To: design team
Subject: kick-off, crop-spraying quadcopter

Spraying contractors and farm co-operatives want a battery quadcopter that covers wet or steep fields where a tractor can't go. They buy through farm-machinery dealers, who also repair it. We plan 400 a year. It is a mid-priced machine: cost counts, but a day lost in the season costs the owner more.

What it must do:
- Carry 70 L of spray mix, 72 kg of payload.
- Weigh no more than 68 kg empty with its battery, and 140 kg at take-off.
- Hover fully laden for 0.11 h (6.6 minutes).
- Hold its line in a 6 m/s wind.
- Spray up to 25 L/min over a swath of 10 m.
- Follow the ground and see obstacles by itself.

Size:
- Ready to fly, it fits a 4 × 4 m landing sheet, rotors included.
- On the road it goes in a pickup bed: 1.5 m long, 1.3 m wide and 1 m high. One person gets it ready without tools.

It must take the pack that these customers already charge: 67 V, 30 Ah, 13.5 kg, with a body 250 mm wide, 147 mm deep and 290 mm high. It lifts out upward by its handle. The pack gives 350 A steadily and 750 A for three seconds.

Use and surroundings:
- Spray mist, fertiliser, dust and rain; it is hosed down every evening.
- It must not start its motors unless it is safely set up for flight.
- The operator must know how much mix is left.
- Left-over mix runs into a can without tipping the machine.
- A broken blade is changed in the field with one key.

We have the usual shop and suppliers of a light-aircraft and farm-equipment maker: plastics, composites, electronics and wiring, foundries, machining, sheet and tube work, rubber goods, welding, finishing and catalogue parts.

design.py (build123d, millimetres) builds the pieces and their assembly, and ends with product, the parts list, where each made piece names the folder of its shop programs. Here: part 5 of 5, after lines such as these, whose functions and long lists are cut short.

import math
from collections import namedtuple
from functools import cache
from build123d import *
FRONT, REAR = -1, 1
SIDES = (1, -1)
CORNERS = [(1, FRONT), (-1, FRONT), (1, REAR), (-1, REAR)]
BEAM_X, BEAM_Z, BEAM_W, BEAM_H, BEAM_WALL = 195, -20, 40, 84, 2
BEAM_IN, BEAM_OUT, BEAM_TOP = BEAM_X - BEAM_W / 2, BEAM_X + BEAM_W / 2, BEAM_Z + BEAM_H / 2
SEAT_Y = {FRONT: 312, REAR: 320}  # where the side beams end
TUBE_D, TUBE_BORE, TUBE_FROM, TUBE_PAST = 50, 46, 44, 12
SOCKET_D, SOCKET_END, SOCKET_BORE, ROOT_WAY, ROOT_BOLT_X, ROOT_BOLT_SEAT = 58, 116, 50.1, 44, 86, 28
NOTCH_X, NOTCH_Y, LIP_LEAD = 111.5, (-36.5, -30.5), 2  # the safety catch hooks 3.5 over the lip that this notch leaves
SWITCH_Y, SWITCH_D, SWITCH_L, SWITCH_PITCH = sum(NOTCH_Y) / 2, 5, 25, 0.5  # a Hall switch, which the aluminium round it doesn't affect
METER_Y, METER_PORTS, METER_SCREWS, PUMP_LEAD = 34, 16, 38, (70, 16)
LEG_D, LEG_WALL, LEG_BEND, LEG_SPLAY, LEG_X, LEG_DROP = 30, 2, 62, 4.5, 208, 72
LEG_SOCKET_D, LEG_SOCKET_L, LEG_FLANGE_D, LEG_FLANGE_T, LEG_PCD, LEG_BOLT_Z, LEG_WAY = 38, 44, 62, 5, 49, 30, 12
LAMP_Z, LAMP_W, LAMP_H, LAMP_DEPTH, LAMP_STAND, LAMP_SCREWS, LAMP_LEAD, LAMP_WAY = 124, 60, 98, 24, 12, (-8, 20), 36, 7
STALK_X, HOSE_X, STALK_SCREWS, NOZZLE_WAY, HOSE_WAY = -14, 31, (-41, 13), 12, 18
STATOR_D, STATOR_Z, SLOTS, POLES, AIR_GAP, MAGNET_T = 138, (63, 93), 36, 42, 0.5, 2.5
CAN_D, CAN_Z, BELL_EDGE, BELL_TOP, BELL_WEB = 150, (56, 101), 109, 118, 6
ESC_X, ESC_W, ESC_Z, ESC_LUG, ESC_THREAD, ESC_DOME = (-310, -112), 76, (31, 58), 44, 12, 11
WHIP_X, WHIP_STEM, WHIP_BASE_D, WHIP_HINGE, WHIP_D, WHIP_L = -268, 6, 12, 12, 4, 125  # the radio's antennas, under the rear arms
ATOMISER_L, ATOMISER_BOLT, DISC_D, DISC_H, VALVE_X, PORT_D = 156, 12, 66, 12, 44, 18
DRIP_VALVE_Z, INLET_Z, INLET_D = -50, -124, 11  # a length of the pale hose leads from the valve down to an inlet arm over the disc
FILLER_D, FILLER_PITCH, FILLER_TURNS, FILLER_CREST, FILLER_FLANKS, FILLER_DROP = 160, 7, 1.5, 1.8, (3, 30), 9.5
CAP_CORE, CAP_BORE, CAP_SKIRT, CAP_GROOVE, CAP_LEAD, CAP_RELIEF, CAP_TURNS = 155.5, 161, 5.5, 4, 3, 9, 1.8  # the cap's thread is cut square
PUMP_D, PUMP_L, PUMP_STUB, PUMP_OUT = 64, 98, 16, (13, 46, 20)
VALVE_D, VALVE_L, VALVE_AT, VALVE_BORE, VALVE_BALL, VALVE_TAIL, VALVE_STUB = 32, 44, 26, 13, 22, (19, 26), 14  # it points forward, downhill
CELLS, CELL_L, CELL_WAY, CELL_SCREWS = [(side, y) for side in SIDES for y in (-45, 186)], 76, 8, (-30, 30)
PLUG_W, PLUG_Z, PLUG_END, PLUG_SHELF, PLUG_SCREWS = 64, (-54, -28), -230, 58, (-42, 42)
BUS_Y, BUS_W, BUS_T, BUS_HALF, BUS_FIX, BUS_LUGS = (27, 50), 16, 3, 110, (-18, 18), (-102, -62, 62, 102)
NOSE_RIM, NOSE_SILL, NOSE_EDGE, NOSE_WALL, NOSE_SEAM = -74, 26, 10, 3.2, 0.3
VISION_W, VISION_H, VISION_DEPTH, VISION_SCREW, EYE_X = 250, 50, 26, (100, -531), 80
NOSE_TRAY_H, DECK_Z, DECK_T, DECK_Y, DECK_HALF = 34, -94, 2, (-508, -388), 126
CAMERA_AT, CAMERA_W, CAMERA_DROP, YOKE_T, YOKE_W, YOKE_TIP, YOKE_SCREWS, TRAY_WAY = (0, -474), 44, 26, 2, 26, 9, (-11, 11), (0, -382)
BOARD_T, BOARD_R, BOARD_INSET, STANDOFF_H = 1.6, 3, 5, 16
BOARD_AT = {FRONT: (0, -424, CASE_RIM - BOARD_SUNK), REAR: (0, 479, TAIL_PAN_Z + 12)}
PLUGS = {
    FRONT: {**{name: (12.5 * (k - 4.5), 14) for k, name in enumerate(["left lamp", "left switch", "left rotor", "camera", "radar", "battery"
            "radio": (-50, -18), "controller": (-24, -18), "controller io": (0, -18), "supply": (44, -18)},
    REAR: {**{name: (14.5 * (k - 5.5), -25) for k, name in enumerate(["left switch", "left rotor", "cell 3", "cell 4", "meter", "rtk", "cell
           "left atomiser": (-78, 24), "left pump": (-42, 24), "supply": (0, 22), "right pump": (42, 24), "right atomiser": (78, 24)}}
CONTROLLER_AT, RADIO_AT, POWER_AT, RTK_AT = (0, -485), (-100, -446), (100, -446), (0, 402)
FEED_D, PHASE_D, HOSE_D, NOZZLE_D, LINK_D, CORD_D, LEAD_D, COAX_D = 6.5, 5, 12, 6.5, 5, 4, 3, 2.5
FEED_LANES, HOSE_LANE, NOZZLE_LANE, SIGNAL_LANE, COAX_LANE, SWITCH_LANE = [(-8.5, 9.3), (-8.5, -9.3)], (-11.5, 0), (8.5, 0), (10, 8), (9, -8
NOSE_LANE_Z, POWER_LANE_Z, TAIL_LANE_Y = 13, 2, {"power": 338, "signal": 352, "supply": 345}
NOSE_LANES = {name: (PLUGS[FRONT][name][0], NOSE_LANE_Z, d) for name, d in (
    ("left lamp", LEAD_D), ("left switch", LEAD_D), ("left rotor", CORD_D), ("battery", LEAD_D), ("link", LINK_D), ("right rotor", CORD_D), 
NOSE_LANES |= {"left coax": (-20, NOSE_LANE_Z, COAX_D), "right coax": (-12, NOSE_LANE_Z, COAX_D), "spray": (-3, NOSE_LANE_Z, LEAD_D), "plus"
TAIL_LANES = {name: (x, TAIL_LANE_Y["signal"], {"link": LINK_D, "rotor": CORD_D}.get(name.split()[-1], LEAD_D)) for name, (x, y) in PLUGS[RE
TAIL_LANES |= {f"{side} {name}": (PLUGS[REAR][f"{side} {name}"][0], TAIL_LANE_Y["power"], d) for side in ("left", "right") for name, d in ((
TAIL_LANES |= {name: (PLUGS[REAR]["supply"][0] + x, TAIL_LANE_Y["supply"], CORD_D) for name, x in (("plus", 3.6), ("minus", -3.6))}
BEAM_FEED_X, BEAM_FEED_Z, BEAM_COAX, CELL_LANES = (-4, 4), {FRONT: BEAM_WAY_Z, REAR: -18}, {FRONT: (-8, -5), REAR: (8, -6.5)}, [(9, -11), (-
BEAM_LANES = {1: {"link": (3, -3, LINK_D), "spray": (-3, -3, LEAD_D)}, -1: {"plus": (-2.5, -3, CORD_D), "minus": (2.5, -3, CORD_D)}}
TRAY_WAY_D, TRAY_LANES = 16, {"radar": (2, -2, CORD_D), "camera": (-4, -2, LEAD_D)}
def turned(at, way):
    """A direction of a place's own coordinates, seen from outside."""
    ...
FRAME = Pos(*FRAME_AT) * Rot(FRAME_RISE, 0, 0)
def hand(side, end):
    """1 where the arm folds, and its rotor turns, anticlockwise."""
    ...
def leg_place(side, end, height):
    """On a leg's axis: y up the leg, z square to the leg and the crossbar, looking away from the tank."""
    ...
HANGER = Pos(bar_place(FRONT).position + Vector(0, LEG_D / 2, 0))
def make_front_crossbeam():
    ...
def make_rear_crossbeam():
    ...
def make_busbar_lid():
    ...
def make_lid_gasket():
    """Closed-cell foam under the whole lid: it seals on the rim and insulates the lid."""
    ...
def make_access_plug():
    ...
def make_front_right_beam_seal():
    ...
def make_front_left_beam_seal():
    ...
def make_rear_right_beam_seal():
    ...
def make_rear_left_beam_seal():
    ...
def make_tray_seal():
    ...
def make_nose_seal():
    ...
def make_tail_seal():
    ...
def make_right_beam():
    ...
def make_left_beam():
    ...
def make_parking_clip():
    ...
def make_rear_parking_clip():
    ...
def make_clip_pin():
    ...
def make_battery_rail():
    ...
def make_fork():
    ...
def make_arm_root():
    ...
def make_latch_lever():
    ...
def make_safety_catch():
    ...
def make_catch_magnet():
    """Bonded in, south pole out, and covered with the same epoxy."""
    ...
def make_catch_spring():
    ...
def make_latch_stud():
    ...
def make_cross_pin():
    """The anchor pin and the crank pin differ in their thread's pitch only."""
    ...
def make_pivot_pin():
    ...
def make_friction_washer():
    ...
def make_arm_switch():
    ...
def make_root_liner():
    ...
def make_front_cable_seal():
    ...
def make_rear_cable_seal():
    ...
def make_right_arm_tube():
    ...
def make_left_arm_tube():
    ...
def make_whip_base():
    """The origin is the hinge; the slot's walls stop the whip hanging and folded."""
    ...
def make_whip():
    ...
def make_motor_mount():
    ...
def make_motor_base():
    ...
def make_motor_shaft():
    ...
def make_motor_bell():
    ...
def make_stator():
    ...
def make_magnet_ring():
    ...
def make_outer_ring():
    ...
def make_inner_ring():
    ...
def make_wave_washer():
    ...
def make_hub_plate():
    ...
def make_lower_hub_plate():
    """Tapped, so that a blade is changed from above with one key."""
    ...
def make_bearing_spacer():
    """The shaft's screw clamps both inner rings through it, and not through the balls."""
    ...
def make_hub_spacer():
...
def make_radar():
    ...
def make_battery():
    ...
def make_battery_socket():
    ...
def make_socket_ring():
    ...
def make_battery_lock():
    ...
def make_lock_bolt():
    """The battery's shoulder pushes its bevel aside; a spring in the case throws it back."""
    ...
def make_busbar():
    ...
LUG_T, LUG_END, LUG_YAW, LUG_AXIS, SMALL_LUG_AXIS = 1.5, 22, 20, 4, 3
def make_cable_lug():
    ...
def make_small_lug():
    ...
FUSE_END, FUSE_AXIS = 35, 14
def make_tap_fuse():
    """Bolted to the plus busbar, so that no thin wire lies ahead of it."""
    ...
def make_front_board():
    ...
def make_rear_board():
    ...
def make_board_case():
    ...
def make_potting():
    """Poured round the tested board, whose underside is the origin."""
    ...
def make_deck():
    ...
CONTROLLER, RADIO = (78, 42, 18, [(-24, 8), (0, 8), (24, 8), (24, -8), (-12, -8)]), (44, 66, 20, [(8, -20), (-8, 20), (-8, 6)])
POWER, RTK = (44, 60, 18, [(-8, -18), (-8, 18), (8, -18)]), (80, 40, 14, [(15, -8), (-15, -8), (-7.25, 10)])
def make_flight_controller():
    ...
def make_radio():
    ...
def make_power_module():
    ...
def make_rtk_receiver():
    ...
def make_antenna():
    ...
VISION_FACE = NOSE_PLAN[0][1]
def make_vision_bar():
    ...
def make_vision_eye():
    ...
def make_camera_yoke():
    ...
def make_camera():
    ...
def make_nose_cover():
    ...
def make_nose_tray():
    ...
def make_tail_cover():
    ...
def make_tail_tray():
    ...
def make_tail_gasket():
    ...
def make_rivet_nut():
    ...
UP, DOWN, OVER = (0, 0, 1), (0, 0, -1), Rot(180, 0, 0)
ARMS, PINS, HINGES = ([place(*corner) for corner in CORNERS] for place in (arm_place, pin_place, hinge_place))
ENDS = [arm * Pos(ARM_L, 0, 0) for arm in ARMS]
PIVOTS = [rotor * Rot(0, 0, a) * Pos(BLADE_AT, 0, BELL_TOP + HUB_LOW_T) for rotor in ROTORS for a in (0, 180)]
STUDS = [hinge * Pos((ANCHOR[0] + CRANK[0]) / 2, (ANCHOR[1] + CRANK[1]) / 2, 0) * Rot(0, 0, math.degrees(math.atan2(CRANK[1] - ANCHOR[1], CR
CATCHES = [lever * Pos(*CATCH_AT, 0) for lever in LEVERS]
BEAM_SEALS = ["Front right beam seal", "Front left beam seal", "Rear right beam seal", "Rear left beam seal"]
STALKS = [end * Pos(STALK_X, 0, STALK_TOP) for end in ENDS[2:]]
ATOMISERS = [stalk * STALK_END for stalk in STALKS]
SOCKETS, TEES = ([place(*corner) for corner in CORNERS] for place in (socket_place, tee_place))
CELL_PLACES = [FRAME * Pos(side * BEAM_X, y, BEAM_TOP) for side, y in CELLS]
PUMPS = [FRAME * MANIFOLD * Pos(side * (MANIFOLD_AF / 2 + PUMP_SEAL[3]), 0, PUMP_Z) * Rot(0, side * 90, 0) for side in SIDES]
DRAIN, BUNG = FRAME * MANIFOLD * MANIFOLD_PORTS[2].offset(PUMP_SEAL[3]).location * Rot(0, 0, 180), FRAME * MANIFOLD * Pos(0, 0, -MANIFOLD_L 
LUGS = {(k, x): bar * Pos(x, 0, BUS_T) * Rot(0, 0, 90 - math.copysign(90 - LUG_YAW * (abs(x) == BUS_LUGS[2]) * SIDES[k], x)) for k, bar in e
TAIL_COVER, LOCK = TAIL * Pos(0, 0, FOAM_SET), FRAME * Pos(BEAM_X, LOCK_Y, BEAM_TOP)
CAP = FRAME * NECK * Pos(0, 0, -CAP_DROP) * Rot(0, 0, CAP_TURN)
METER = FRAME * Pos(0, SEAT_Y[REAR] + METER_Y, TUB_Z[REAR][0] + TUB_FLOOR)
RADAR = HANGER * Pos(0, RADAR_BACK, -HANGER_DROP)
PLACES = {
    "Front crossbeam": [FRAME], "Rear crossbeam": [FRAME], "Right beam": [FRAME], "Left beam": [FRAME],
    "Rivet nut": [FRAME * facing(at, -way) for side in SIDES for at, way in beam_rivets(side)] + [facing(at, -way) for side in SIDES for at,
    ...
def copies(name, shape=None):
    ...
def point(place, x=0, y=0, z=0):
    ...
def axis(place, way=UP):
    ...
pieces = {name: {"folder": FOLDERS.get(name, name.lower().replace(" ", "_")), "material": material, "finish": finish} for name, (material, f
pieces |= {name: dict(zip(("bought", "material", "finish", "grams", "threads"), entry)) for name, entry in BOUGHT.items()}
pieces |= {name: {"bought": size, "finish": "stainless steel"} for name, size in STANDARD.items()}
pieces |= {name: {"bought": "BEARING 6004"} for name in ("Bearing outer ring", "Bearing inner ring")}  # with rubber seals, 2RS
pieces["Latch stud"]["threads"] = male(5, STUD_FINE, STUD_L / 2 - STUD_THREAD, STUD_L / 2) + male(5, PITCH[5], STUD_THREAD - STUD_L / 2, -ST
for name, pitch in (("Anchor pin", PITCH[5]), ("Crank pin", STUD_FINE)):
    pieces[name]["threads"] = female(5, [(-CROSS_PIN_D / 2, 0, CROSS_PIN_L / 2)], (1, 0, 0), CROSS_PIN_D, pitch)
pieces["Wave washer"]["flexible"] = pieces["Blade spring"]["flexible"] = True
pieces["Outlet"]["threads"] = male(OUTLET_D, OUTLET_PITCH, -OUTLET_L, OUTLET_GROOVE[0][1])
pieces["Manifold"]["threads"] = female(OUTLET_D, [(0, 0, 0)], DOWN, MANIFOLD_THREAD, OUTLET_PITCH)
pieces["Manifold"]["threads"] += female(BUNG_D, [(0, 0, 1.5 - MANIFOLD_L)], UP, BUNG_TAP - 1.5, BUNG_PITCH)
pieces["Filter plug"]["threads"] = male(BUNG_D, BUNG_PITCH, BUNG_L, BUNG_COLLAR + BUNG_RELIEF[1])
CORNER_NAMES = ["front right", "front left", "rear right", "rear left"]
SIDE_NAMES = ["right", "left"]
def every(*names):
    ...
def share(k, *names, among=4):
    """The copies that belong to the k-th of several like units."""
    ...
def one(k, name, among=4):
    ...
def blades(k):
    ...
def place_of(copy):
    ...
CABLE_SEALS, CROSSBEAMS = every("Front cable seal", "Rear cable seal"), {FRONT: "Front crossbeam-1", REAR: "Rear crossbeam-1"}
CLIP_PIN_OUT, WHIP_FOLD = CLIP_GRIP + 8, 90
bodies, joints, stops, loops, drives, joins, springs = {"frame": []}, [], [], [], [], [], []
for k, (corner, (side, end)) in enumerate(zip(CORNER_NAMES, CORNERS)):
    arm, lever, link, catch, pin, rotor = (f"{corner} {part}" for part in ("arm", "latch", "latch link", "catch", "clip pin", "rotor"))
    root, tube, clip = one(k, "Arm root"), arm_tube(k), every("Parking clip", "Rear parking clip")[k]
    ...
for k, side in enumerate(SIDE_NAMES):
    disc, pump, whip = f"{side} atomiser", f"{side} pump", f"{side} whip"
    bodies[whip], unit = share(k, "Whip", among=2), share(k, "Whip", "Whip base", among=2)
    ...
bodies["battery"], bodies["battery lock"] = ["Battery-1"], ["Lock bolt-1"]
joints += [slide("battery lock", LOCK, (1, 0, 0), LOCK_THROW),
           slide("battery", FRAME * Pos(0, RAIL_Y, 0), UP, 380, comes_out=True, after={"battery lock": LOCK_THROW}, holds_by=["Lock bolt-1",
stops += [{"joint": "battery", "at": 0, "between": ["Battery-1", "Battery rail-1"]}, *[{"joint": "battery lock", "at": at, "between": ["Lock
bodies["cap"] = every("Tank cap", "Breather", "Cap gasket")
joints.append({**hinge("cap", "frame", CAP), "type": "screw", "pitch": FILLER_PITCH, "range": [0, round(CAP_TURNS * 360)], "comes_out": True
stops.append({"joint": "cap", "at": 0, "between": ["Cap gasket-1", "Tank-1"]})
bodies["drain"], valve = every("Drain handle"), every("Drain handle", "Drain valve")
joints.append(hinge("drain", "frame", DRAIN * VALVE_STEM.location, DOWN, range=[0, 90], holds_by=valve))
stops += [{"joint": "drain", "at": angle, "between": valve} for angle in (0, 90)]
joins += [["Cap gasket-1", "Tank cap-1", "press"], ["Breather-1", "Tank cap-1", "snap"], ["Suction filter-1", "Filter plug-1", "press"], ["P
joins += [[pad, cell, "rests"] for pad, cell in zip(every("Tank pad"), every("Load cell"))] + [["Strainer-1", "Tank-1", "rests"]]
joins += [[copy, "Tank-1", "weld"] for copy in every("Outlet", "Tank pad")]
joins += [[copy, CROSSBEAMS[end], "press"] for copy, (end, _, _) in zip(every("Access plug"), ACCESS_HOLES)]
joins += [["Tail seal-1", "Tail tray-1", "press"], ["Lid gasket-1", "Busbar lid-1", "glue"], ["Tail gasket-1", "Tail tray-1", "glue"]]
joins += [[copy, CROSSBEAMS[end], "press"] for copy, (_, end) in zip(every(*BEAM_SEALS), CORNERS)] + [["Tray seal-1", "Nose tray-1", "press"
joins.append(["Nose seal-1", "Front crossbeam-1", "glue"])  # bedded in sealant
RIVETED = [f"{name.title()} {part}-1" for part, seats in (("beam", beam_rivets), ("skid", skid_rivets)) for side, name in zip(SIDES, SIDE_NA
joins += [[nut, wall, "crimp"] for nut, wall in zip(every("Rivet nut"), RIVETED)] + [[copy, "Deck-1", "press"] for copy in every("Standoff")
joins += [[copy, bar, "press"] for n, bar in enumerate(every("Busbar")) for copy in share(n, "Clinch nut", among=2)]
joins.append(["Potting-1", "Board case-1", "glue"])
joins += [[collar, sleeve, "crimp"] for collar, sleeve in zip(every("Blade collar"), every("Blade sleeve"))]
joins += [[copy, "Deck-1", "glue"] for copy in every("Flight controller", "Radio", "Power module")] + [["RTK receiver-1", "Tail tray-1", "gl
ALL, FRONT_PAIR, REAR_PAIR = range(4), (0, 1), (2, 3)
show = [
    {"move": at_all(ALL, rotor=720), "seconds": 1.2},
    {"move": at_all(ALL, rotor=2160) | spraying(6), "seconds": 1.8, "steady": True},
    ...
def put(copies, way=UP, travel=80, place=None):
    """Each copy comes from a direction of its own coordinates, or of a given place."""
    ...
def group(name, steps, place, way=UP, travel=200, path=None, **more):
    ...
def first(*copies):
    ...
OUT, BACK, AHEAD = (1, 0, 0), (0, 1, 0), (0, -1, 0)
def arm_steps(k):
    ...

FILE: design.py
def rivet_steps(wall):
    return first(wall) + put([nut for nut, its_wall in zip(every("Rivet nut"), RIVETED) if its_wall == wall], UP, 20)


def busbar_steps(n):
    """The outer bar goes in first, and is pushed in under the lid's bosses."""
    bar = first(one(n, "Busbar", 2)) + put(share(n, "Clinch nut", among=2))
    return group(f"busbar {n + 1}", bar, FRAME, path=[(0, 0, 4), (0, 4 + 10 * n, 0), (0, 0, 120)])

def fold_steps(k):
    anchor, crank = share(k, "Anchor pin", "Crank pin")
    catch = first(one(k, "Safety catch")) + put(share(k, "Catch magnet"), UP, 20)
    lever = first(one(k, "Latch lever")) + put([crank]) + put(share(k, "Catch spring"), UP, 30)
    return [*put([CABLE_SEALS[k]], OUT, 120, HINGES[k]), *put([anchor]), *put(share(k, "Latch stud"), OUT, 40, STUDS[k]), *group(f"{CORNER_NAMES[k]} lever", lever, STUDS[k], OUT, 80),
            *group(f"{CORNER_NAMES[k]} arm", arm_steps(k), HINGES[k], path=[(0, 9, 0), (220, 0, 0)]), *put(share(k, "Fold spacer"), BACK, 80, HINGES[k]),
            *put(share(k, "Pivot pin"), UP, 130), *put(share(k, "Pin washer")), *put(share(k, "Pin screw")), *put(share(k, "Lever pin")),
            *group(f"{CORNER_NAMES[k]} catch", catch, CATCHES[k], OUT, 70), *put(share(k, "Catch pin"), UP, 40), *put(share(k, "Clip pin"), UP, CLIP_PIN_OUT)]


def blade_steps(k, n):
    """A spare blade comes made up like this."""
    low, high = share(2 * k + n, "Blade washer", among=8)
    sleeve, spring, pressure, collar = (one(2 * k + n, name, 8) for name in ("Blade sleeve", "Blade spring", "Pressure washer", "Blade collar"))
    steps = first(sleeve) + [step for copy in (spring, pressure, low, blades(k)[n], high, collar) for step in put([copy])]
    return group(f"{CORNER_NAMES[k]} blade {n + 1}", steps, PIVOTS[2 * k + n])


def propeller_steps(k):
    steps = [*first(one(k, "Lower hub plate")), *put(share(k, "Hub spacer")), *blade_steps(k, 0), *blade_steps(k, 1), *put(share(k, "Hub plate")), *put(share(k, "Blade bolt"))]
    return group(f"{CORNER_NAMES[k]} propeller", steps, ENDS[k]) + put(share(k, "Hub screw"))


frame_steps = [
    *first("Front crossbeam-1"), *put(every(*BEAM_SEALS[:2]), BACK, 20, FRAME), *[step for beam in every("Right beam", "Left beam") for step in group(beam[:-2].lower(), rivet_steps(beam), FRAME, BACK, 80)],
    *put(share(0, "Beam screw", among=2), UP, 140),
    *group("rear crossbeam", first("Rear crossbeam-1") + put(every(*BEAM_SEALS[2:]), AHEAD, 20, FRAME), FRAME, BACK, 80), *put(share(1, "Beam screw", among=2), UP, 140),
    *put("Access plug", UP, 20), *put("Fork dowel"), *put("Fork", OUT), *put("Fork bolt", UP, 140), *put(every("Parking clip", "Rear parking clip"), OUT), *put("Clip washer"), *put("Clip screw"),
    *group("battery socket", first("Battery socket-1") + put("Socket ring", AHEAD, 80, FRAME), FRAME, BACK, 120), *put("Plug screw"), *busbar_steps(1), *busbar_steps(0),
    *put(every("Cable lug", "Small lug", "Rear board fuse", "Power module fuse"), UP, 120), *put("Busbar screw", UP, 120), *put("Lug screw", UP, 120),
    *put("Battery rail", OUT), *put("Rail screw"), *put("Load cell"), *put("Cell screw"), *put("Flow meter", UP, 140), *put("Meter screw")]
board_steps = [*first("Board case-1"), *put("Front board"), *put("Front board screw"), {"put": every("Potting"), "in_place": "poured"}]
deck_steps = [*first("Deck-1"), *put("Standoff"), *group("front board", board_steps, FRAME, UP, 60), *put("Case screw"), *put(every("Flight controller", "Radio", "Power module"))]
nose_steps = [
    *first("Nose tray-1"), *put("Tray seal", DOWN, 20), *group("deck", deck_steps, FRAME),
    *put("Deck screw"), *put(every("Vision bar", "Vision eye")), *put("Vision screw"), *put("Camera yoke", DOWN), *put("Yoke screw"), *put("Camera", DOWN), *put("Camera screw")]
gear_steps = [
    *put("Leg socket", DOWN), *put("Socket screw"), *[step for skid in every("Right skid", "Left skid") for step in group(skid[:-2].lower(), rivet_steps(skid), FRAME, DOWN, 80)],
    *put("Leg bolt"), *put("Leg nut", UP, 20), *put(every("Front crossbar", "Rear crossbar"), UP, 40),
    *[step for face in SIDES for k in ALL for step in put([c for c in every("Right tee half", "Left tee half") if (place_of(c).position - TEES[k].position).length < 1 and turned(place_of(c), UP).dot(turned(TEES[k], UP)) * face > 0])],
    *put("Tee bolt"), *put("Tee nut"), *put("Lamp bush", DOWN, 20), *put("Lamp"), *put("Lamp frame"), *put("Lamp screw"),
    *put("Hanger bolt"), *put("Hanger saddle", BACK, 30), *group("radar", [*first("Radar hanger-1"), *put("Radar", DOWN), *put("Radar screw", UP, 30)], HANGER, BACK, 40),
    *put("Hanger washer", UP, 30), *put("Hanger nut", UP, 30)]
pump_steps = [*first("Manifold-1"), *put("Outlet gasket"), *put("Pump gasket"), *[step for n in range(2) for step in put(share(n, "Pump", "Pump impeller", among=2))], *put(valve)]
filter_steps = [*first("Filter plug-1"), *put("Plug gasket", UP, 20), *put("Suction filter", UP, 20)]
cap_steps = [*first("Tank cap-1"), *put("Breather", DOWN, 40), *put("Cap gasket", DOWN, 40)]
tank_steps = [
    *first("Tank-1"), *put("Tank pad", DOWN, 20), *put("Outlet", DOWN), *group("pumps", pump_steps, FRAME, DOWN, 60), *group("filter", filter_steps, FRAME, DOWN, 90),
    *put("Strainer", UP, 100), *group("tank cap", cap_steps, CAP, path=[(0, 0, CAP_TURNS * FILLER_PITCH + 1), (0, 0, 60)], lead=FILLER_PITCH, at=point(CAP))]
order = [
    *frame_steps, *group("nose", nose_steps, FRAME, DOWN), *put(share(0, "Tray screw", among=2)), *gear_steps, *[step for k in ALL for step in fold_steps(k)],
    *put("Nose seal", UP, 40, FRAME), *group("busbar lid", first("Busbar lid-1") + put("Lid gasket", DOWN, 20), FRAME, UP, 80), *put("Lid screw"),
    *put("Tail tray", DOWN), *put(share(1, "Tray screw", among=2)), *put("Tail seal"), *put("Tail gasket"), *put("Rear board"), *put("Rear board screw"), *put("RTK receiver"),
    *put("Nose cover", UP, 220), *group("tail cover", [*first("Tail cover-1"), *put("Antenna"), *put("Antenna nut")], FRAME), *put("Cover screw", UP, 150),
    *group("tank", tank_steps, FRAME, UP, 620), *put("Tank screw"), *put("Battery", UP, 400), *put(every("Battery lock", "Lock bolt")), *put("Lock screw"),
    *[step for k in ALL for step in propeller_steps(k)]]



def on(body, place, *corners):
    return [(body, (place * Pos(*corner)).position) for corner in corners]


def framed(side, *corners):
    return on("frame", FRAME, *[(side * x, y, z) for x, y, z in corners])


def cable(d, finish, *legs):
    """Straight runs from corner to corner, with a bend of BEND diameters' radius at each; a corner on no body stands for a free bow between its neighbours."""
    corners = [corner for leg in legs for corner in leg]
    ways = [(b - a).normalized() for (_, a), (_, b) in zip(corners, corners[1:])]
    through = [(*corners[0], ways[0])]
    for (body, at), before, after in zip(corners[1:], ways, ways[1:]):
        if body is None:
            continue
        half = math.radians(before.get_angle(after)) / 2
        reach, middle = BEND * d * math.tan(half), (body, at + (after - before) * (BEND * d / 2 * math.tan(half / 2) / math.cos(half)), (before + after).normalized())
        through += [middle] if half < 0.001 else [(body, at - before * reach, before), *[middle] * (half > 0.4), (body, at + after * reach, after)]
    through.append((*corners[-1], ways[-1]))
    return {"d": d, "finish": finish, "through": [[body, [round(v, 2) for v in at], [round(v, 4) for v in way]] for body, at, way in through]}


def to_board(end, name, height, offset=0):
    """Down into a board's plug from a height in the frame."""
    (x, y), (_, middle, z) = PLUGS[end][name], BOARD_AT[end]
    return framed(1, (x + offset, middle + y, height), (x + offset, middle + y, z + BOARD_T))


def into_nose(name, y):
    """From a run across the front crossbeam through its seal, and on to the plug of that name if the board has one."""
    x, z, _ = NOSE_LANES[name]
    return framed(1, (x, y, z)) + (to_board(FRONT, name, z) if name in PLUGS[FRONT] else [])


def through_tray(name, z):
    """From a height under the nose up through the tray's seal, and on to the board."""
    x, y = TRAY_WAY[0] + TRAY_LANES[name][0], TRAY_WAY[1] + TRAY_LANES[name][1]
    return framed(1, (x, y, z), (x, y, NOSE_RUN)) + to_board(FRONT, name, NOSE_RUN)


def into_tail(name, z, plug=None):
    """From a run across the rear crossbeam up through the tail's seal, and over the receiver to the board."""
    x, y, _ = TAIL_LANES[name]
    height, plug = TAIL_RUNS[y != TAIL_LANE_Y["signal"]], plug or name
    return framed(1, (x, y, z), (x, y, height)) + to_board(REAR, plug, height, x - PLUGS[REAR][plug][0])


def from_unit(place, unit, socket, height, offset=0):
    (x, y), top_z = unit[3][socket], unit[2] + 5
    foot = (FRAME.inverse() * place * Pos(x + offset, y, top_z)).position
    return framed(1, tuple(foot), (foot.X, foot.Y, height))


def at_fold(k, body, *corners):
    return on(body, PINS[k], *[(x, hand(*CORNERS[k]) * y, z) for x, y, z in corners])


def through_fold(k, lane, start, bow):
    """Open, it bows round the inner side of the pin. Folded, the bow turns over into one bend, of 38 radius for the hose and 20 or more for the rest; the spare length slides into the tube."""
    (y, z), (half, slope) = lane, bow
    return [*at_fold(k, "frame", (start, y, z), (-half, y, z)), *at_fold(k, None, (0, y + half * math.tan(math.radians(slope)), z)),
            *at_fold(k, f"{CORNER_NAMES[k]} arm", (half, y, z), (SOCKET_END, y, z))]


def behind_fork(k, lane, start, y, z):
    """From a run across a crossbeam to the start of a lane."""
    foot = (FRAME.inverse() * Pos(at_fold(k, "frame", (start, *lane))[0][1])).position
    return framed(1, (foot.X - math.copysign(SWERVE, foot.X), y, z))


def out_to_nose(side, lane, name, y):
    """From a lane in a side beam across the front crossbeam."""
    x, z = BEAM_X + lane[0], lane[1]
    return framed(side, (x, -200, z), (x, y, z), (x - 30, y, NOSE_LANE_Z)) + into_nose(name, y)


def out_to_tail(side, lane, name, y, level, plug=None):
    """From a lane in a side beam under the feeds and the hose, and up to its level in the rear crossbeam."""
    x, z = BEAM_X + lane[0], lane[1]
    return framed(side, (x, 290, z), (x, y, z), (125, y, z), (88, y, level)) + into_tail(name, level, plug)


def in_arm(k, *corners):
    return on(f"{CORNER_NAMES[k]} arm", ENDS[k], *[(x, hand(*CORNERS[k]) * y, z) for x, y, z in corners])


def from_lug(pole, x, reach):
    end, z = (LUG_END, LUG_AXIS) if x in BUS_LUGS else [(FUSE_END, FUSE_AXIS), (LUG_END, SMALL_LUG_AXIS)][pole]
    return on("frame", LUGS[pole, x], (end, 0, z), (end + reach, 0, z))


BEND, TAIL_RUNS, NOSE_RUN, SWERVE = 3.2, (86, 93), -50, 12
HOSE_BOW, FEED_BOW, NOZZLE_BOW, CORD_BOW = (46, 50), (46, 48), (44, 40), (42, 34)  # half its span, and its slope
POLES_FINISH, POLE_NAMES, SHEATH, HOSE = ["red rubber", "black rubber"], ["plus", "minus"], "black rubber", "#e4ece4 plastic"
BUS_RUN = PLUG_Z[1] + BUS_T + LUG_AXIS
CONTROLLER_PLACE, RADIO_PLACE, POWER_PLACE, RTK_PLACE = (PLACES[name][0] for name in ("Flight controller", "Radio", "Power module", "RTK receiver"))

# Rails. 67 V: battery (18S, 350 A, 750 A for 3 s; its main switch, fuse and protection cut all drives) -> blade socket -> two busbars under a sealed lid, 265 A in laden hover.
#   Full thrust takes 609 A at 67 V and 647 A with the pack sagged to 63 V. Each speed controller limits its input to 160 A, which gives full thrust down to 62 V, so the total can't pass 665 A.
#   The flight controller reads the pack's current over CAN: it stops the spray above 500 A, and takes all four throttles back together before the pack's 3 s are up.
#   Rotors: busbars -> 8 AWG pair through each arm -> speed controller (62 A hover, 147 A for 3 s) -> three phases to the stator; sensorless, no brake.
#   Rear board: busbars -> 30 A fuse on the bar -> 12 AWG pair through the left beam, 20 A; DC fuses of 12.5 A for each atomiser (2 x 1.5 mm2) and 4 A for each pump, whose drivers are inside.
#   Power module: busbars -> 5 A fuse on the bar -> 16 AWG pair.
# 12 V flight, 1.6 A: the power module's own output -> flight controller and vision sensor; a fused branch of the front board is its second supply.
# 12 V front, 6 A: power module -> front board; one fuse each for radio, radar, camera, the two lamps (each switched by a MOSFET) and the two arm switches.
# 12 V rear, 1 A: step-down converter on the rear board; one fuse each for the RTK receiver, the flow meter with the four load cells and the battery lock's switch, and the two arm switches.
# Signals. Each speed controller has its own PWM throttle line, with the flight CAN (speed controllers, battery, RTK, radar) as its second path; the link through the right beam takes both to the rear.
#   The spray CAN (pumps, atomisers, flow meter, load cells) has its own cord and its own isolated port on the flight controller.
#   The flight controller stops the motors on the pilot's command, and won't start them unless each arm's Hall switch feels the magnet of its hooked safety catch, and the battery lock's switch, read through the load cell beside it, feels the thrown bolt; a lost magnet, lead or message reads as open.
# Leads are threaded with bare crimped contacts, and their plugs' housings are pushed on afterwards; each harness is sleeved where it runs through a beam.
# Each rotor feed has a braided sleeve of its own, 0.5 thick, from the fork's seal to the end of the root's liner.
# All hoses are polyurethane 12 x 8.
cables = []
for k, (side, end) in enumerate(CORNERS):
    name, arm = SIDE_NAMES[k % 2], f"{CORNER_NAMES[k]} arm"
    for pole in (0, 1):
        if end == FRONT:
            upper, start = pole == 0, from_lug(pole, side * BUS_LUGS[3], 12) + framed(side, [(180, -339, -26), (180, -358, -46)][pole])
        else:
            upper, x, run, low = pole == 1, BEAM_X + BEAM_FEED_X[pole], [-330, -371][pole], BEAM_FEED_Z[REAR]
            start = from_lug(pole, side * BUS_LUGS[2], 4.2) + framed(side, (116, run, BUS_RUN), (142, run, -10), (x, [-346, -370][pole], BEAM_FEED_Z[FRONT]), (x, 200, BEAM_FEED_Z[FRONT]), (x, 300, low))
            start += framed(side, *[[(x, 393, low), (148, 393, -8), (148, 346, 8)], [(x, 403, low), (139, 403, 12), (139, 346, 32)]][pole])
        lane, (y, z) = (FEED_LANES[0], (-3.5, 9)) if upper else (FEED_LANES[1], (4, -8))
        cables.append(cable(FEED_D, POLES_FINISH[pole], start, through_fold(k, lane, {FRONT: -112, REAR: -130}[end], FEED_BOW), in_arm(k, (-560, *lane), (-440, y, z), (-232, y, z), (-232, y, ESC_Z[0]))))
    for y in (-10, 0, 10):
        cables.append(cable(PHASE_D, SHEATH, in_arm(k, (ESC_X[1], y, 43), (-104, y, 43), (-68, y, 48.5), (-57, y, STATOR_Z[0] - 5))))
    runs = {"rotor": (-349, NOSE_LANE_Z), "switch": (-355, NOSE_LANE_Z)} if end == FRONT else {"rotor": (TAIL_LANE_Y["signal"], 42), "switch": (TAIL_LANE_Y["signal"] + 8, 48)}
    rotor, switch = (into_nose(f"{name} {part}", y) if end == FRONT else into_tail(f"{name} {part}", z) for part, (y, z) in runs.items())
    cables.append(cable(CORD_D, SHEATH, rotor[::-1], behind_fork(k, SIGNAL_LANE, -122, *runs["rotor"]), through_fold(k, SIGNAL_LANE, -122, CORD_BOW),
                        in_arm(k, (-420, *SIGNAL_LANE), (-320, 8.5, 15), (-246, 8.5, 15), (-246, 8.5, ESC_Z[0]))))
    y, z = SWITCH_LANE  # the switch's lead passes the outer side of the pin, with a loop of 40 in the fork for the fold
    cables.append(cable(LEAD_D, SHEATH, at_fold(k, arm, (NOTCH_X - SWITCH_L, SWITCH_Y, 0), (70, SWITCH_Y, 0), (50, -38.5, 0), (30, -38.5, 0), (10, -20, 0), (0, -20, 0)),
                        at_fold(k, "frame", (-22, -24, 0), (-22, -26, -22), (-43, -26, -22), (-43, -25, z), (-58, y, z), (-124, y, z)), behind_fork(k, SWITCH_LANE, -124, *runs["switch"]), switch))
for n, (side, name) in enumerate(zip(SIDES, SIDE_NAMES)):
    k, meter_y, pump_y = n + 2, SEAT_Y[REAR] + METER_Y, SEAT_Y[REAR] + PUMP_LEAD[1]
    arm, (x, y, z) = f"{CORNER_NAMES[k]} arm", PUMP_OUT
    cables += [
        cable(HOSE_D, HOSE, on("frame", PUMPS[n], (x, y, z), (x, y + 40, z)), framed(side, (METER_PORTS, meter_y, -325)), on("frame", METER, (side * METER_PORTS, 0, -18))),
        cable(HOSE_D, HOSE, on("frame", METER, (side * METER_OUT[0], 0, METER_OUT[1]), (side * 72, 0, METER_OUT[1])), framed(side, (128, 360, 16)), through_fold(k, HOSE_LANE, -112, HOSE_BOW),
              in_arm(k, (-560, -14, 0), (-200, -14, 0), (-80, 0, 2), (HOSE_X, 0, 2), (HOSE_X, 0, -110)), on(arm, ATOMISERS[n], (VALVE_X, 0, 50), (VALVE_X, 0, 10))),
        cable(HOSE_D, HOSE, on(arm, ATOMISERS[n], (VALVE_X, 0, DRIP_VALVE_Z), (VALVE_X, 0, INLET_Z))),
        cable(NOZZLE_D, SHEATH, into_tail(f"{name} atomiser", 30)[::-1], framed(side, (150, 334, 24)), through_fold(k, NOZZLE_LANE, -112, NOZZLE_BOW),
              in_arm(k, (-560, 14, -2), (-220, 14, -2), (-100, 0, -12), (STALK_X, 0, -12)), on(arm, STALKS[n], (0, 0, 4), (6, 0, -16), *[(at.X + 6, 0, at.Z) for at in STALK_PATH[1:]])),
        cable(CORD_D, SHEATH, on("frame", PUMPS[n], (0, 0, PUMP_L), (0, 0, PUMP_L + 20)), framed(side, (PUMP_LEAD[0], pump_y, -320), (PUMP_LEAD[0], pump_y, 6)), into_tail(f"{name} pump", 30))]
    leg, socket = leg_place(side, FRONT, LAMP_Z), SOCKETS[n]
    knee = LEG_FLANGE_T + LEG_DROP
    cables.append(cable(LEAD_D, SHEATH, on("frame", leg, (0, LAMP_LEAD, LEG_D / 2), (0, LAMP_LEAD, 0), (6, LAMP_LEAD + 60, -3)), on("frame", socket, (6, 3, -knee - 6), (6, 6, -LEG_BOLT_Z + 4), (0, 0, -6), (0, 0, 92)),
                        framed(side, (150, -361, NOSE_LANE_Z)), into_nose(f"{name} lamp", -361)))
    cables.append(cable(COAX_D, SHEATH, from_unit(RTK_PLACE, RTK, n, 102), framed(side, (125, 410, 102), (152, 448, 72)), on("frame", PLACES["Antenna"][n], (0, 0, -34), (0, 0, -12))))
    radio = from_unit(RADIO_PLACE, RADIO, 2 - n, NOSE_LANE_Z) + framed(1, (NOSE_LANES[f"{name} coax"][0], RADIO_AT[1] + RADIO[3][2 - n][1], NOSE_LANE_Z))
    inner, outer, level = BEAM_X + BEAM_COAX[FRONT][0], BEAM_X + BEAM_COAX[REAR][0], BEAM_COAX[REAR][1]
    cables.append(cable(COAX_D, SHEATH, radio, out_to_nose(side, BEAM_COAX[FRONT], f"{name} coax", -331)[::-1], framed(side, (inner, -150, 6), (outer, -110, 6), (outer, -80, level), (outer, 342, level)),
                        through_fold(k, COAX_LANE, -108, CORD_BOW),
                        in_arm(k, (-560, *COAX_LANE), (-500, 8, -14), (-340, 0, -17), (WHIP_X - 24, 0, -10), (WHIP_X, 0, -10), (WHIP_X, 0, -TUBE_D / 2 + 5))))
for n, (side, y) in enumerate(CELLS):
    lane, (row, level) = CELL_LANES[n % 2], [(348, 24), (343, 19)][n % 2]
    x = BEAM_X + lane[0]
    cables.append(cable(LEAD_D, SHEATH, framed(side, (BEAM_X, y, BEAM_TOP), (BEAM_X, y, 8), (BEAM_X + 1.4 * lane[0], y + 20, 2), (BEAM_X + 1.4 * lane[0], y + 35, -9), (x, y + 50, lane[1])),
                        out_to_tail(side, lane, f"cell {n + 1}", row, level)))
cables += [
    cable(LINK_D, SHEATH, out_to_nose(1, BEAM_LANES[1]["link"], "link", -342)[::-1], out_to_tail(1, BEAM_LANES[1]["link"], "link", 348, 36)),
    cable(LEAD_D, SHEATH, from_unit(CONTROLLER_PLACE, CONTROLLER, 4, -10), framed(1, (NOSE_LANES["spray"][0], -420, NOSE_LANE_Z)),
          out_to_nose(1, BEAM_LANES[1]["spray"], "spray", -335.5)[::-1], out_to_tail(1, BEAM_LANES[1]["spray"], "spray", 343, 30)),
    cable(LEAD_D, SHEATH, framed(1, (NOSE_LANES["battery"][0], -SEAT_Y[FRONT] - sum(BUS_Y) / 2, PLUG_Z[1])), into_nose("battery", -SEAT_Y[FRONT] - sum(BUS_Y) / 2))]
for pole, (name, finish) in enumerate(zip(POLE_NAMES, POLES_FINISH)):
    lane, y = BEAM_LANES[-1][name], -SEAT_Y[FRONT] - BUS_Y[pole]
    lane_x, lane_z, _ = NOSE_LANES[name]
    cables += [cable(CORD_D, finish, from_lug(pole, BUS_FIX[0], 6), framed(-1, (78, y, -2), (BEAM_X + lane[0], y, lane[1])), out_to_tail(-1, lane, name, 343 + 5 * pole, 30 + 6 * pole, "supply")),
               cable(LEAD_D, finish, from_lug(pole, BUS_FIX[1], 6), framed(1, (lane_x, y, lane_z), (lane_x, -400, lane_z)), from_unit(POWER_PLACE, POWER, 1, -14, 2.5 - 5 * pole)[::-1])]
cables += [
    cable(CORD_D, SHEATH, from_unit(POWER_PLACE, POWER, 0, NOSE_RUN), to_board(FRONT, "supply", NOSE_RUN)),
    cable(LEAD_D, SHEATH, from_unit(POWER_PLACE, POWER, 2, NOSE_RUN + 8), from_unit(CONTROLLER_PLACE, CONTROLLER, 3, NOSE_RUN + 8)[::-1]),
    cable(LEAD_D, SHEATH, from_unit(RADIO_PLACE, RADIO, 0, NOSE_RUN), to_board(FRONT, "radio", NOSE_RUN)),
    cable(LINK_D, SHEATH, from_unit(CONTROLLER_PLACE, CONTROLLER, 0, NOSE_RUN), to_board(FRONT, "controller", NOSE_RUN)),
    cable(LINK_D, SHEATH, from_unit(CONTROLLER_PLACE, CONTROLLER, 1, NOSE_RUN), to_board(FRONT, "controller io", NOSE_RUN)),
    cable(LEAD_D, SHEATH, from_unit(CONTROLLER_PLACE, CONTROLLER, 2, NOSE_RUN), framed(1, (10, -505, NOSE_RUN), (10, VISION_FACE + VISION_DEPTH, NOSE_RUN))),
    cable(CORD_D, SHEATH, on("frame", RADAR, (0, 0, 0), (0, 0, 40)), through_tray("radar", -140)),
    cable(LEAD_D, SHEATH, on("frame", PLACES["Camera"][0], (0, 20, 0), (0, 40, 0)), through_tray("camera", NOSE_RIM - NOSE_TRAY_H - CAMERA_DROP)),
    cable(LEAD_D, SHEATH, on("frame", METER, (PLUGS[REAR]["meter"][0], TAIL_LANE_Y["signal"] - SEAT_Y[REAR] - METER_Y, 48)), into_tail("meter", 40)),
    cable(LEAD_D, SHEATH, from_unit(RTK_PLACE, RTK, 2, TAIL_RUNS[1] + 6), to_board(REAR, "rtk", TAIL_RUNS[1] + 6)),
    cable(LEAD_D, SHEATH, on("frame", LOCK, (8, 9, 8)), on("frame", CELL_PLACES[0], (8, -22, 8)))]  # the battery lock's switch, to the load cell beside it


PAYLOAD_KG, THRUST = 72, 345
spec = {
    "grams": 68000, "size": [None, None, 850], "volts": 67, "watts": 17000, "run_hours": 0.11,
    "loads": [{"on": one(k, "Hub spacer"), "newtons": THRUST, "way": axis(ENDS[k]), "at": point(ENDS[k], 0, 0, BELL_TOP)} for k in ALL],
    "flows": [{"of": "water", "bar": 0.1, "in": point(FRAME, 0, 90, 0), "out": point(pump, 0, 0, -PUMP_STUB - 3), "bore": 12} for pump in PUMPS]}
spec["flows"].append({"of": "water", "bar": 0.1, "in": point(FRAME, 0, 90, 0), "out": point(DRAIN, 0, 0, VALVE_L + VALVE_TAIL[1] - 3), "open": {"drain": 90}, "shut": {"drain": 0}, "bore": 10})

if __name__ == "__main__":
    assembly = Compound(children=[
        *copies("Front crossbeam", make_front_crossbeam()),  # Front crossbeam
        *copies("Rear crossbeam", make_rear_crossbeam()),  # Rear crossbeam
        *copies("Right beam", make_right_beam()),  # Right beam
        *copies("Left beam", make_left_beam()),  # Left beam
        *copies("Rivet nut", make_rivet_nut()),  # Rivet nut
        *copies("Beam screw"),  # Beam screw
        *copies("Access plug", make_access_plug()),  # Access plug
        *copies("Busbar lid", make_busbar_lid()),  # Busbar lid
        *copies("Lid gasket", make_lid_gasket()),  # Lid gasket
        *copies("Lid screw"),  # Lid screw
        *copies("Nose seal", make_nose_seal()),  # Nose seal
        *copies("Tail seal", make_tail_seal()),  # Tail seal
        *copies("Front right beam seal", make_front_right_beam_seal()),  # Front right beam seal
        *copies("Front left beam seal", make_front_left_beam_seal()),  # Front left beam seal
        *copies("Rear right beam seal", make_rear_right_beam_seal()),  # Rear right beam seal
        *copies("Rear left beam seal", make_rear_left_beam_seal()),  # Rear left beam seal
        *copies("Tray seal", make_tray_seal()),  # Tray seal
        *copies("Fork", make_fork()),  # Fork
        *copies("Fork dowel"),  # Fork dowel
        *copies("Fork bolt"),  # Fork bolt
        *copies("Front cable seal", make_front_cable_seal()),  # Front cable seal
        *copies("Rear cable seal", make_rear_cable_seal()),  # Rear cable seal
        *copies("Arm switch", make_arm_switch()),  # Arm switch
        *copies("Parking clip", make_parking_clip()),  # Parking clip
        *copies("Rear parking clip", make_rear_parking_clip()),  # Rear parking clip
        *copies("Clip washer"),  # Clip washer
        *copies("Clip screw"),  # Clip screw
        *copies("Clip pin", make_clip_pin()),  # Clip pin
        *copies("Arm root", make_arm_root()),  # Arm root
        *copies("Root liner", make_root_liner()),  # Root liner
        *copies("Pivot pin", make_pivot_pin()),  # Pivot pin
        *copies("Pin washer"),  # Pin washer
        *copies("Pin screw"),  # Pin screw
        *copies("Fold spacer", make_friction_washer()),  # Fold spacer
        *copies("Latch lever", make_latch_lever()),  # Latch lever
        *copies("Lever pin"),  # Lever pin
        *copies("Safety catch", make_safety_catch()),  # Safety catch
        *copies("Catch magnet", make_catch_magnet()),  # Catch magnet
        *copies("Catch pin"),  # Catch pin
        *copies("Catch spring", make_catch_spring()),  # Catch spring
        *copies("Latch stud", make_latch_stud()),  # Latch stud
        *copies("Anchor pin", make_cross_pin()),  # Anchor pin
        *copies("Crank pin", make_cross_pin()),  # Crank pin
        *copies("Right arm tube", make_right_arm_tube()),  # Right arm tube
        *copies("Left arm tube", make_left_arm_tube()),  # Left arm tube
        *copies("Whip base", make_whip_base()),  # Whip base
        *copies("Whip", make_whip()),  # Whip
        *copies("Root bolt"),  # Root bolt
        *copies("Root nut"),  # Root nut
        *copies("Motor mount", make_motor_mount()),  # Motor mount
        *copies("Mount key"),  # Mount key
        *copies("Clamp screw"),  # Clamp screw
        *copies("Motor base", make_motor_base()),  # Motor base
        *copies("Stator", make_stator()),  # Stator
        *copies("Stator key"),  # Stator key
        *copies("Motor screw"),  # Motor screw
        *copies("Bearing outer ring", make_outer_ring()),  # Bearing outer ring
        *copies("Bearing inner ring", make_inner_ring()),  # Bearing inner ring
        *copies("Bearing spacer", make_bearing_spacer()),  # Bearing spacer
        *copies("Wave washer", make_wave_washer()),  # Wave washer
        *copies("Motor shaft", make_motor_shaft()),  # Motor shaft
        *copies("Motor bell", make_motor_bell()),  # Motor bell
        *copies("Bell screw"),  # Bell screw
        *copies("Magnet ring", make_magnet_ring()),  # Magnet ring
        *copies("Ring pin"),  # Ring pin
        *copies("Shaft washer"),  # Shaft washer
        *copies("Shaft screw"),  # Shaft screw
        *copies("Lower hub plate", make_lower_hub_plate()),  # Lower hub plate
        *copies("Hub plate", make_hub_plate()),  # Hub plate
        *copies("Hub spacer", make_hub_spacer()),  # Hub spacer
        *copies("Hub screw"),  # Hub screw
        *copies("Blade sleeve", make_blade_sleeve()),  # Blade sleeve
        *copies("Blade collar", make_blade_collar()),  # Blade collar
        *copies("Blade spring", make_blade_spring()),  # Blade spring
        *copies("Pressure washer", make_pressure_washer()),  # Pressure washer
        *copies("Blade washer", make_friction_washer()),  # Blade washer
        *copies("Blade bolt"),  # Blade bolt
        *copies("CCW blade", make_ccw_blade()),  # CCW blade
        *copies("CW blade", make_cw_blade()),  # CW blade
        *copies("Upper guard", make_upper_guard()),  # Upper guard
        *copies("Lower guard", make_lower_guard()),  # Lower guard
        *copies("Guard screw"),  # Guard screw
        *copies("Foot screw"),  # Foot screw
        *copies("Speed controller", make_speed_controller()),  # Speed controller
        *copies("Controller cradle", make_controller_cradle()),  # Controller cradle
        *copies("Strap", make_strap()),  # Strap
        *copies("Strap screw"),  # Strap screw
        *copies("Stalk holder", make_stalk_holder()),  # Stalk holder
        *copies("Holder screw"),  # Holder screw
        *copies("Hose bush", make_hose_bush()),  # Hose bush

        *copies("Cord bush", make_cord_bush()),  # Cord bush
        *copies("Stalk", make_stalk()),  # Stalk
        *copies("Atomiser", make_atomiser()),  # Atomiser
        *copies("Atomiser disc", make_atomiser_disc()),  # Atomiser disc
        *copies("Stalk bolt"),  # Stalk bolt
        *copies("Stalk nut"),  # Stalk nut
        *copies("Leg socket", make_leg_socket()),  # Leg socket
        *copies("Socket screw"),  # Socket screw
        *copies("Leg bolt"),  # Leg bolt
        *copies("Leg nut"),  # Leg nut
        *copies("Right skid", make_right_skid()),  # Right skid
        *copies("Left skid", make_left_skid()),  # Left skid
        *copies("Front crossbar", make_front_crossbar()),  # Front crossbar
        *copies("Rear crossbar", make_rear_crossbar()),  # Rear crossbar
        *copies("Right tee half", make_right_tee_half()),  # Right tee half
        *copies("Left tee half", make_left_tee_half()),  # Left tee half
        *copies("Tee bolt"),  # Tee bolt
        *copies("Tee nut"),  # Tee nut
        *copies("Lamp frame", make_lamp_frame()),  # Lamp frame
        *copies("Lamp", make_lamp()),  # Lamp
        *copies("Lamp bush", make_lamp_bush()),  # Lamp bush
        *copies("Lamp screw"),  # Lamp screw
        *copies("Radar hanger", make_radar_hanger()),  # Radar hanger
        *copies("Radar", make_radar()),  # Radar
        *copies("Hanger bolt"),  # Hanger bolt
        *copies("Hanger saddle", make_hanger_saddle()),  # Hanger saddle
        *copies("Hanger washer"),  # Hanger washer
        *copies("Hanger nut"),  # Hanger nut
        *copies("Radar screw"),  # Radar screw
        *copies("Battery rail", make_battery_rail()),  # Battery rail
        *copies("Rail screw"),  # Rail screw
        *copies("Battery", make_battery()),  # Battery
        *copies("Battery socket", make_battery_socket()),  # Battery socket
        *copies("Socket ring", make_socket_ring()),  # Socket ring
        *copies("Battery lock", make_battery_lock()),  # Battery lock
        *copies("Lock bolt", make_lock_bolt()),  # Lock bolt
        *copies("Lock screw"),  # Lock screw
        *copies("Plug screw"),  # Plug screw
        *copies("Busbar", make_busbar()),  # Busbar
        *copies("Clinch nut"),  # Clinch nut
        *copies("Cable lug", make_cable_lug()),  # Cable lug
        *copies("Small lug", make_small_lug()),  # Small lug
        *copies("Rear board fuse", make_tap_fuse()),  # Rear board fuse
        *copies("Power module fuse", make_tap_fuse()),  # Power module fuse
        *copies("Busbar screw"),  # Busbar screw
        *copies("Lug screw"),  # Lug screw
        *copies("Load cell", make_load_cell()),  # Load cell
        *copies("Cell screw"),  # Cell screw
        *copies("Tank", make_tank()),  # Tank
        *copies("Tank pad", make_tank_pad()),  # Tank pad
        *copies("Tank screw"),  # Tank screw
        *copies("Outlet", make_outlet()),  # Outlet
        *copies("Strainer", make_strainer()),  # Strainer
        *copies("Cap gasket", make_cap_gasket()),  # Cap gasket
        *copies("Tank cap", make_tank_cap()),  # Tank cap
        *copies("Breather", make_breather()),  # Breather
        *copies("Manifold", make_manifold()),  # Manifold
        *copies("Filter plug", make_filter_plug()),  # Filter plug
        *copies("Plug gasket", make_plug_gasket()),  # Plug gasket
        *copies("Suction filter", make_suction_filter()),  # Suction filter
        *copies("Drain valve", make_drain_valve()),  # Drain valve
        *copies("Drain handle", make_drain_handle()),  # Drain handle
        *copies("Outlet gasket", make_outlet_gasket()),  # Outlet gasket
        *copies("Pump gasket", make_pump_gasket()),  # Pump gasket
        *copies("Pump", make_pump()),  # Pump
        *copies("Pump impeller", make_impeller()),  # Pump impeller
        *copies("Flow meter", make_flow_meter()),  # Flow meter
        *copies("Meter screw"),  # Meter screw
        *copies("Nose tray", make_nose_tray()),  # Nose tray
        *copies("Nose cover", make_nose_cover()),  # Nose cover
        *copies("Tail tray", make_tail_tray()),  # Tail tray
        *copies("Tail cover", make_tail_cover()),  # Tail cover
        *copies("Tail gasket", make_tail_gasket()),  # Tail gasket
        *copies("Tray screw"),  # Tray screw
        *copies("Cover screw"),  # Cover screw
        *copies("Deck", make_deck()),  # Deck
        *copies("Deck screw"),  # Deck screw
        *copies("Standoff"),  # Standoff
        *copies("Front board", make_front_board()),  # Front board
        *copies("Board case", make_board_case()),  # Board case
        *copies("Potting", make_potting()),  # Potting
        *copies("Case screw"),  # Case screw
        *copies("Rear board", make_rear_board()),  # Rear board
        *copies("Front board screw"),  # Front board screw
        *copies("Rear board screw"),  # Rear board screw
        *copies("Flight controller", make_flight_controller()),  # Flight controller
        *copies("Radio", make_radio()),  # Radio
        *copies("Power module", make_power_module()),  # Power module
        *copies("RTK receiver", make_rtk_receiver()),  # RTK receiver
        *copies("Antenna", make_antenna()),  # Antenna
        *copies("Antenna nut"),  # Antenna nut
        *copies("Vision bar", make_vision_bar()),  # Vision bar
        *copies("Vision eye", make_vision_eye()),  # Vision eye
        *copies("Vision screw"),  # Vision screw
        *copies("Camera yoke", make_camera_yoke()),  # Camera yoke
        *copies("Yoke screw"),  # Yoke screw
        *copies("Camera", make_camera()),  # Camera
        *copies("Camera screw"),  # Camera screw
    ])
    product = {
        "name": "Crop-spraying quadcopter, 70 L", "yearly": 400, "pieces": pieces, "bodies": bodies, "joins": joins, "joints": joints, "stops": stops, "loops": loops, "springs": springs,
        "drives": drives, "tools": [{"on": "Tank-1", "at": point(FRAME, 0, 90, 0), "payload_kg": PAYLOAD_KG}], "carries": [{"on": ["Tank-1"], "newtons": round(9.81 * PAYLOAD_KG)}],
        "balances": True, "cables": cables, "order": order, "show": show, "spec": spec}
